**Hand-over after visit: keyless locking assembly for screw feeders**

The customer builds reversing screw feeders. Keys work loose in their drive hubs, and fitters can't shift a keyed sprocket to line up the chain. They want a keyless locking assembly: a ring-shaped unit that sits between a plain shaft and a plain hub bore and holds by friction, with no backlash.

**It must fit**
- Shaft 40 h9, solid.
- Hub bore 65 H9, 30 mm deep and open at the front. Nothing may stand out of the hub when tight. Behind this bore the hub has a length that fits the shaft and centres it.
- Hubs are 120 mm across. Shaft and hub are tempered steel with a yield of 600 MPa, and neither may be marked by yielding.

**It must do**
- Hold 900 N m in both directions together with 10 kN of thrust from the feed screw, with the surfaces lightly oiled.
- Leave the hub where the fitter set it, within 0.2 mm along the shaft, while it is tightened.
- Tighten and release from the front with hand tools, without heat, and go back into use afterwards.
- Use standard ISO fasteners that fitters can replace locally.
- Live in a dry, dusty hall.

**Business**
- 3,000 a year, in batches.
- Works cost below 40 euros.

**Our side**
We are a medium-sized maker of transmission parts. We have gear cutting, milling, broaching, grinding, CNC turning, sawing and welding. Outside suppliers cover castings, forgings, heat treatment, plating, bar and tube, fasteners, rubber and sintered parts.

**Design reasoning**

**How much grip the feeder needs**

At the shaft's 20 mm radius, 900 N m is a force of 45 kN round the shaft. The 10 kN thrust acts at right angles to it, so the joint must hold √(45² + 10²) = 46 kN. I take a friction of 0.12 for lightly oiled steel, which calls for 46 / 0.12 = 383 kN of radial force. The shaft is the critical face, because the same torque gives less force at any larger radius.

The fits set the free play. An h9 shaft can be 0.062 mm small and an H9 bore 0.074 mm large. The unit has to enter at one extreme and grip at the other.

**Two wedges facing each other**

The simplest layout is a single taper: one coned ring drawn into another. It fails on the 0.2 mm limit. Under the pressure worked out below, the hub bore opens about 0.13 mm. With a 10 degree cone, a single taper then drags the gripped hub 0.13 / (2 × tan 10°) = 0.37 mm along the shaft. A flange against the hub face would stop that, but it would stand out of the hub.

I use two closed wedge rings, front and rear, drawn together by screws. Between them and the hub lies an outer ring with two inside cones. Between them and the shaft lies an inner ring with two outside cones. The halves push equally in opposite directions, so the hub has no reason to move.

The outer ring has to follow the hub by up to 0.10 mm of play plus 0.13 mm of stretch. A closed ring would need about 760 MPa of hoop stress for that, so both gripping rings are slit once. The slits lie opposite each other, so the two gaps in contact don't line up.

**Ten degrees a side**

A friction of 0.12 is an angle of 6.8 degrees. Cones steeper than that let go when the screws are slackened. At 8 degrees the unit grips harder, but a friction of only 0.15 would hold it stuck. At 15 degrees the wedge narrows so fast that 0.17 mm of wall is left at the nose beside a 6.8 mm hole. Ten degrees leaves 0.8 mm there, before the edges are broken.

**Fourteen M6 screws**

The screw circle is 52.5 mm, midway between shaft and hub. M8 heads are 13 mm across and would reach in to a radius of 19.75 mm, into the shaft. M6 heads clear shaft and hub by 1.25 mm.

At 14.9 N m, each M6 pulls about 14.9 / (0.2 × 0.006) = 12.4 kN, or 174 kN for fourteen. Each wedge ring works on two cones and there are two wedge rings, so the radial force is 174 / tan(10° + 6.8°) = about 575 kN. That holds 0.12 × 575 = 69 kN, or 1,380 N m alone.

Closing the play takes an estimated 9 kN of this at the worst fits, which leaves 60 kN against the 46 needed. Twelve screws would leave about 50, too little for scatter in friction and wrench. Sixteen would leave 0.24 mm between heads.

The screws are ISO 4762 M6 x 20, class 12.9. The tension is 12,400 / 20.1 = 617 MPa against a proof stress of 970, which leaves room for twist and for a well-oiled thread. Before tightening, 7.5 mm sits in the rear ring; tight, it is 8.5 mm or more. A 16 mm screw could end with 4.5 mm, less than its own diameter, and 18 mm lies between the standard lengths, so fitters might have to order it.

**Pressure on shaft and hub**

The gripping rings are 17 mm wide. After the edge chamfers and lead-in, 16.4 mm bears on the shaft and 14.2 mm on the hub. The pressures are 575,000 / (π × 40 × 16.4) = 279 MPa and 575,000 / (π × 65 × 14.2) = 198 MPa. In a 120 mm hub the latter gives a hoop stress of 362 MPa at the bore, and about 490 MPa combined with the pressure itself.

**Play and lead-in**

The bore is 40.08 mm and the outside 64.97 mm. The larger play goes to the shaft because the hub gives more under load. This keeps the closed wedge rings near their free size and lowers their hoop stress.

A fitter pushes the unit in by its screw heads, which also tends to spread the outer ring and jam it. Its rear end therefore has a lead-in of 2.5 mm at 8 degrees. This is flatter than the cones, so the hub's mouth closes the ring more strongly than the push opens it.

The inner slit is 1.0 mm. On the smallest shaft it loses π × 0.142 = 0.45 mm to play, and a little more as the shaft compresses. A 0.5 mm slit would shut before full pressure and keep part of the force off the shaft. The outer slit opens as the unit is tightened; it is 3.5 mm.

**Wedge rings that never meet**

Each wedge ring is 9.5 mm wide, and its height falls from 10.9 to 8.4 mm. Its straight rim takes 2.5 mm of the width. With 1.5 mm, the screws would end up to 1.6 mm behind the rear ring; as it is, they stay at least 0.4 mm inside. The noses start 3 mm apart. Tightening brings each ring in by an estimated 0.5 to 0.8 mm, so at least 1.4 mm stays open and all the force goes into the cones.

**Getting it out after years in dust**

Fretted cones can stick in spite of their angle. The rear ring can be knocked back by tapping on slackened screws. The front ring needs something to pull on, and between the screw holes there are only 5.3 mm, too little for a separate M8 thread. So three of its fourteen holes have an M8 thread at the mouth, 5.3 mm deep, with a 6.8 mm core that the M6 passes through.

Studs go in here, since an M8 head would foul the shaft. The three screws over these holes are silver zinc flake and the other eleven are black, so the fitter sees where to pull. Zinc flake brings no hydrogen into class 12.9 steel, as electroplating can.

**Tempered tube, and no work after cutting**

The cost aim decides the steel and the route. Hardening after cutting would distort walls of 0.8 mm and call for grinding on eight cones. Forgings need dies, which 3,000 a year in batches hardly repays. Solid bar would turn about nine-tenths of an outer ring's blank into chips.

All four rings are turned from 42CrMo4 tube bought tempered to about 30 HRC, and are left bare and oiled, which suits a dry hall. Each gripping ring has its seat and both cones turned in one chucking, so they run true. It is then parted off, faced and slit last. The thin edges end in a small land, not a knife edge.

The wedge rings share one turned blank with a short cylindrical rim to hold by. The front one is drilled 6.4 mm, or 6.8 mm for the three M8 threads. The rear one is tapped M6 right through, so the taps run out. Only the screws are bought finished.

**Order of assembly**

1. Lay the oiled rear ring on its wide face.
2. Set the inner ring and the outer ring on its cones, lead-in down and slits opposite.
3. Put in the front ring, nose first, and line up the holes.
4. Oil all fourteen screws, on the thread and under the head. Run in the three silver screws over the M8 threads, then the eleven black ones, lightly.

**Check against the brief**

- Shaft 40 h9 and hub 65 H9: met, with 0.08 and 0.03 mm of least play.
- Hub depth of 30 mm: met, 28 mm over the heads.
- 900 N m with 10 kN: met by calculation, 60 kN against 46 at the worst fits. Friction is to be tested.
- No backlash: met, as every joint in the path is clamped.
- No yielding of shaft or hub: missed until the tightening torque is measured. By calculation the hub sees about 490 MPa and the shaft about 310 with torque, against 600, but well-oiled screw threads could take the hub past that. All screws, replacements too, must therefore be oiled alike, and the torque measured to give 12.4 kN in them must replace the 14.9 N m before release; a screw left dry then costs grip. The model doesn't have the measured torque yet.
- Hub stays within 0.2 mm: to be tested.
- Release with hand tools, and reuse: to be tested. Badly fretted cones may need an estimated 22 kN a stud. That is 22,000 / 36.6 = 601 MPa, above the proof stress of 580 for class 8.8, so the studs must be class 10.9.
- Worked from the front: met.
- Standard ISO fasteners that can be replaced locally: met, as head, thread and the length of 20 mm are all standard.
- Dry, dusty hall: to be tested. The steel is oiled, but there is no seal.
- 40 euros, and 3,000 a year: not costed or planned. Tube, screws and machine hours per batch must be worked out before release.

Some weak spots stay open. The silver heads bear on only 19 mm² around the M8 mouths, about 650 MPa and near the steel's yield. They may settle, so the fitter goes round again at full torque and checks after running in. The tension they lose must be measured before release, as without these three screws the worst fits leave only 69 × 11/14 − 9 = 45 kN of grip. The front ring may see an estimated 560 MPa beside a removal thread with the largest shaft and bore in a thinner, 100 mm hub, so a hub under 120 mm needs its own sum first. Molybdenum grease would halve the friction and must be kept away.

design.py (build123d, millimetres) builds the pieces and their assembly, and ends with product, the parts list, where each made piece names the folder of its shop programs. Its other words: bodies: what moves as one, the first standing still; joints: a tree, each at 0 in the pose drawn; after: joints that move first; holds_by: the pair that keeps a setting, or hand, or load; stops: copies that meet at the end of a range; followers: pushed along until they touch; order: each copy with the way it comes from, and how far; show: about six seconds of the product at work; stands: false if it is held, hung or bolted down; mounted: what a wall, door or bench holds; comes_out: pulls right out; pushed: stays until it is moved on; part_of: the larger machine; yearly: how many are made in a year; spec: the ratings, loads, sizes and flows of such a product.

FILE: design.py
from math import radians, tan

from build123d import *


# Slit rings
SHAFT_D = 40  # locking ring 40 x 65: the bore takes a plain shaft 40 h9
HUB_BORE = 65  # locking ring 40 x 65: the outside goes into a hub bore 65 H9
# The hub gives more than the shaft. More play in the bore evens that out, and spares the thrust rings hoop load.
SHAFT_PLAY, HUB_PLAY = 0.08, 0.03
RING_WIDTH = 17
EDGE_WALL = 0.8  # before the play comes off
EDGE_BREAK = 0.3
RIDGE_WIDTH = 2
CONE_ANGLE = 10  # a side: releases itself, and leaves 0.8 of wall beside the holes
LEAD_IN, LEAD_IN_ANGLE = 2.5, 8  # at the outer ring's rear; flatter than the cones, so a push can't jam it in the hub
OUTER_SLIT = 3.5
INNER_SLIT = 1  # drawn as sawn; tightening shuts it to a hairline, 0.4 on the smallest h9 shaft and 0.1 on h11
SLIT_TURN = 21  # from the top screw to the outer slit; the inner slit lies opposite

# Thrust rings
STACK_WIDTH = 22
THRUST_WIDTH = 9.5  # leaves 3 between the noses, and 1.4 or more when clamped
RIM_WIDTH = 2.5  # keeps the screw tips inside the rear ring when clamped
RIM_CHAMFER = 0.5
CLEARANCE_D = 6.4  # ISO 273 fine
REMOVAL_D, REMOVAL_PITCH, REMOVAL_DEPTH = 8, 1.25, 5.3  # 4 full turns for M8 pulling studs, under the silver screws
REMOVAL_CORE = 6.8

# Screws: ISO 4762 M6 x 20, class 12.9
SCREW_COUNT = 14
SILVER_PLACES = (1, 6, 10)
SCREW_D, SCREW_PITCH, SCREW_LENGTH, TIP_CHAMFER = 6, 1, 20, 0.6
HEAD_D, HEAD_HEIGHT, HEAD_ROUND, SEAT_CHAMFER = 10, 6, 0.8, 0.3
SOCKET_FLATS, SOCKET_DEPTH, SOCKET_CHAMFER = 5, 3.3, 0.2

SLOPE = tan(radians(CONE_ANGLE))
BORE_R = (SHAFT_D + SHAFT_PLAY) / 2
OUTSIDE_R = (HUB_BORE - HUB_PLAY) / 2
LEAD_IN_DROP = LEAD_IN * tan(radians(LEAD_IN_ANGLE))
SCREW_R = (SHAFT_D + HUB_BORE) / 4
BLACK_PLACES = [k for k in range(SCREW_COUNT) if k not in SILVER_PLACES]

# From the screw circle to either cone: at a slit ring's edge and ridge, at a thrust ring's rim and nose
EDGE_HALF = (HUB_BORE - SHAFT_D) / 4 - EDGE_WALL
RIDGE_HALF = EDGE_HALF - SLOPE * (RING_WIDTH - RIDGE_WIDTH) / 2
RIM_HALF = EDGE_HALF + SLOPE * ((STACK_WIDTH - RING_WIDTH) / 2 - RIM_WIDTH)
NOSE_HALF = RIM_HALF - SLOPE * (THRUST_WIDTH - RIM_WIDTH)


def screw_places(places):
    circle = PolarLocations(SCREW_R, SCREW_COUNT, rotate=False).locations
    return [circle[k] for k in places]


def slit_ring(seat_r, side, slit, rear_length=EDGE_BREAK, rear_drop=EDGE_BREAK):
    """A chamfered seat and two cones that meet in a ridge, slit at +x. side: 1 outside the screws, -1 inside."""
    edge_r, ridge_r, end = SCREW_R + side * EDGE_HALF, SCREW_R + side * RIDGE_HALF, RING_WIDTH / 2
    with BuildPart() as ring:
        with BuildSketch(Plane.XZ):
            with BuildLine():
                Polyline((seat_r, rear_length - end), (seat_r - side * rear_drop, -end), (edge_r, -end),
                         (ridge_r, -RIDGE_WIDTH / 2), (ridge_r, RIDGE_WIDTH / 2), (edge_r, end),
                         (seat_r - side * EDGE_BREAK, end), (seat_r, end - EDGE_BREAK), close=True)
            make_face()
        revolve(axis=Axis.Z)
        with Locations((seat_r, 0)):
            Box(seat_r, slit, RING_WIDTH, mode=Mode.SUBTRACT)
    return ring.part


def make_outer_ring():
    return slit_ring(OUTSIDE_R, 1, OUTER_SLIT, LEAD_IN, LEAD_IN_DROP)


def make_inner_ring():
    return slit_ring(BORE_R, -1, INNER_SLIT)


def thrust_blank():
    """A closed wedge ring, its wide face on z = 0 and its nose below."""
    with BuildPart() as blank:
        with BuildSketch(Plane.XZ) as section:
            with Locations((SCREW_R, 0)):
                Polygon((-RIM_HALF, 0), (-RIM_HALF, -RIM_WIDTH), (-NOSE_HALF, -THRUST_WIDTH),
                        (NOSE_HALF, -THRUST_WIDTH), (RIM_HALF, -RIM_WIDTH), (RIM_HALF, 0), align=None)
            chamfer(section.vertices().group_by(Axis.Y)[-1], RIM_CHAMFER)
            chamfer(section.vertices().group_by(Axis.Y)[0], EDGE_BREAK)
        revolve(axis=Axis.Z)
    return blank.part


def make_front_ring():
    with BuildPart() as ring:
        add(thrust_blank())
        with Locations(*screw_places(BLACK_PLACES)):
            Hole(CLEARANCE_D / 2)
        with Locations(*screw_places(SILVER_PLACES)):
            CounterBoreHole(REMOVAL_CORE / 2, REMOVAL_D / 2, REMOVAL_DEPTH)  # the M6 passes through the M8's core
    return ring.part


def make_rear_ring():
    with BuildPart() as ring:
        add(thrust_blank())
        with PolarLocations(SCREW_R, SCREW_COUNT):
            Hole(SCREW_D / 2)  # tapped M6 through, the nut of all screws
    return ring.part


def make_screw():
    with BuildPart() as screw:
        with BuildSketch():
            Circle(HEAD_D / 2)
        extrude(amount=HEAD_HEIGHT)
        fillet(screw.edges().sort_by(Axis.Z)[-1], HEAD_ROUND)
        chamfer(screw.edges().sort_by(Axis.Z)[0], SEAT_CHAMFER)
        with BuildSketch():
            Circle(SCREW_D / 2)
        extrude(amount=-SCREW_LENGTH)
        chamfer(screw.edges().sort_by(Axis.Z)[0], TIP_CHAMFER)
        with BuildSketch(Plane.XY.offset(HEAD_HEIGHT)):
            RegularPolygon(SOCKET_FLATS / 2, 6, major_radius=False)
        extrude(amount=-SOCKET_DEPTH, mode=Mode.SUBTRACT)
        chamfer(screw.edges().filter_by(GeomType.LINE).group_by(Axis.Z)[-1], SOCKET_CHAMFER)
    return screw.part


OUT, BACK = (0, -1, 0), (0, 1, 0)
UNIT = Plane((0, 0, OUTSIDE_R), x_dir=(0, 0, 1), z_dir=OUT).location
FRONT = UNIT * Pos(Z=STACK_WIDTH / 2)
REAR = UNIT * Rot(X=180) * Pos(Z=STACK_WIDTH / 2)

if __name__ == "__main__":
    screw = make_screw()
    assembly = Compound(children=[
        UNIT * Rot(Z=SLIT_TURN) * make_outer_ring(),  # Outer ring-1
        UNIT * Rot(Z=SLIT_TURN + 180) * make_inner_ring(),  # Inner ring-1
        FRONT * make_front_ring(),  # Front thrust ring-1
        REAR * make_rear_ring(),  # Rear thrust ring-1
        *[FRONT * place * screw for place in screw_places(SILVER_PLACES)],  # Silver screw
        *[FRONT * place * screw for place in screw_places(BLACK_PLACES)],  # Black screw
    ])

# Travel of each thrust ring. It has no stop: the wrench stalls 0.5 to 0.8 in, by the fits of shaft and hub.
# On the way the cones spring the outer ring open and the inner ring shut, up to 0.14 a side; both are drawn rigid
CLAMP, USUAL_CLAMP = -0.8, -0.6
ENGAGED = SCREW_LENGTH - STACK_WIDTH + THRUST_WIDTH  # in the rear ring, before tightening
PARTED = ENGAGED - 2 * SCREW_PITCH  # past the chamfers of tip and mouth, one full turn still holds the unit together
CLAMP_TURN, USUAL_TURN, PARTED_TURN, FREE_TURN = (
    360 * travel / SCREW_PITCH for travel in (2 * CLAMP, 2 * USUAL_CLAMP, PARTED, ENGAGED + SCREW_PITCH))
SCREW_TORQUE = 14.9  # N m: 575 kN on the shaft, which slips at 1,380 N m or 69 kN
RATED_TORQUE, RATED_THRUST = 1097, 55000  # N m and N, each alone
MATERIAL = "alloy steel 42CrMo4"  # as sold, tempered to 30 HRC
BARE_STEEL = "#77737a steel"  # unplated and oiled
SCREWS = {f"{kind} screw-{n}": (FRONT * place).position
          for kind, places in (("Silver", SILVER_PLACES), ("Black", BLACK_PLACES))
          for n, place in enumerate(screw_places(places), 1)}
TURNS = [name.lower() for name in SCREWS]
FIRST = "Silver screw-1"
CLAMPED = {"rear": CLAMP, FIRST.lower(): CLAMP_TURN}

product = {
    "name": "Keyless shaft locking assembly 40 x 65",
    "yearly": 3000,
    "pieces": {
        "Outer ring": {"folder": "outer_ring", "material": MATERIAL, "finish": BARE_STEEL},
        "Inner ring": {"folder": "inner_ring", "material": MATERIAL, "finish": BARE_STEEL},
        "Front thrust ring": {"folder": "front_ring", "material": MATERIAL, "finish": BARE_STEEL},
        "Rear thrust ring": {"folder": "rear_ring", "material": MATERIAL, "finish": BARE_STEEL},
        "Silver screw": {"bought": f"ISO4762 M{SCREW_D}x{SCREW_LENGTH} 12.9 zinc flake ISO 10683", "finish": "zinc steel"},
        "Black screw": {"bought": f"ISO4762 M{SCREW_D}x{SCREW_LENGTH} 12.9", "finish": "blackened steel"},
    },
    "bodies": {"inner": ["Inner ring-1"], "outer": ["Outer ring-1"],
               "front": ["Front thrust ring-1"], "rear": ["Rear thrust ring-1"],
               **{name.lower(): [name] for name in SCREWS}},
    "joints": [
        # The outer ring turns with the hub: freely while slack, and only under overload once clamped
        {"name": "slip", "type": "hinge", "on": "inner", "moves": "outer", "at": UNIT.position, "axis": OUT,
         "holds_by": ["Outer ring-1", "Rear thrust ring-1"]},
        {"name": "front", "type": "slide", "on": "inner", "moves": "front", "at": UNIT.position, "axis": OUT,
         "range": [CLAMP, PARTED]},
        {"name": "rear", "type": "slide", "on": "inner", "moves": "rear", "at": UNIT.position, "axis": BACK,
         "range": [CLAMP, PARTED], "after": dict.fromkeys(TURNS, PARTED_TURN)},
        *[{"name": name.lower(), "type": "screw", "on": "rear", "moves": name.lower(), "at": at, "axis": OUT,
           "pitch": SCREW_PITCH, "range": [CLAMP_TURN, FREE_TURN], "comes_out": True,
           "after": {} if name == FIRST else CLAMPED, "holds_by": [name, "Rear thrust ring-1"]} for name, at in SCREWS.items()],
    ],
    "followers": [{"joint": "front", "between": ["Front thrust ring-1", FIRST], "pushed": True}],
    # Pushed back, the rear ring takes the screws along until their heads press the front ring onto its cones
    "stops": [{"joint": "rear", "at": PARTED, "between": ["Front thrust ring-1", "Outer ring-1"]}],
    "order": [
        {"put": ["Rear thrust ring-1"]},
        {"put": ["Inner ring-1", "Outer ring-1"], "from": OUT, "travel": STACK_WIDTH},
        {"put": ["Front thrust ring-1"], "from": OUT, "travel": 2 * STACK_WIDTH},
        {"put": list(SCREWS), "from": OUT, "travel": 3 * STACK_WIDTH},
    ],
    "show": [
        {"move": dict.fromkeys(TURNS, PARTED_TURN), "seconds": 1.5},
        {"move": {"rear": PARTED}, "seconds": 0.5},
        {"move": {"slip": 360}, "seconds": 1.5},
        {"move": dict.fromkeys([*TURNS, "rear"], 0), "seconds": 2},
        {"move": dict.fromkeys(TURNS, USUAL_TURN) | {"rear": USUAL_CLAMP}, "seconds": 1},
    ],
    "part_of": "shaft and hub of a drive",
    "stands": False,
    "mounted": ["Inner ring-1", "Outer ring-1"],  # backed all round by the shaft and the hub
    "spec": {
        "size": [HUB_BORE, STACK_WIDTH + HEAD_HEIGHT, HUB_BORE],
        "grams": 350,
        "mates": [["Inner ring-1", "locking ring 40"], ["Outer ring-1", "locking ring 40"]],
        "loads": [*[{"joint": turn, "newton_metres": SCREW_TORQUE} for turn in TURNS],
                  {"joint": "slip", "newton_metres": RATED_TORQUE},
                  {"on": "Outer ring-1", "newtons": RATED_THRUST, "way": BACK, "at": UNIT.position}],
    },
}
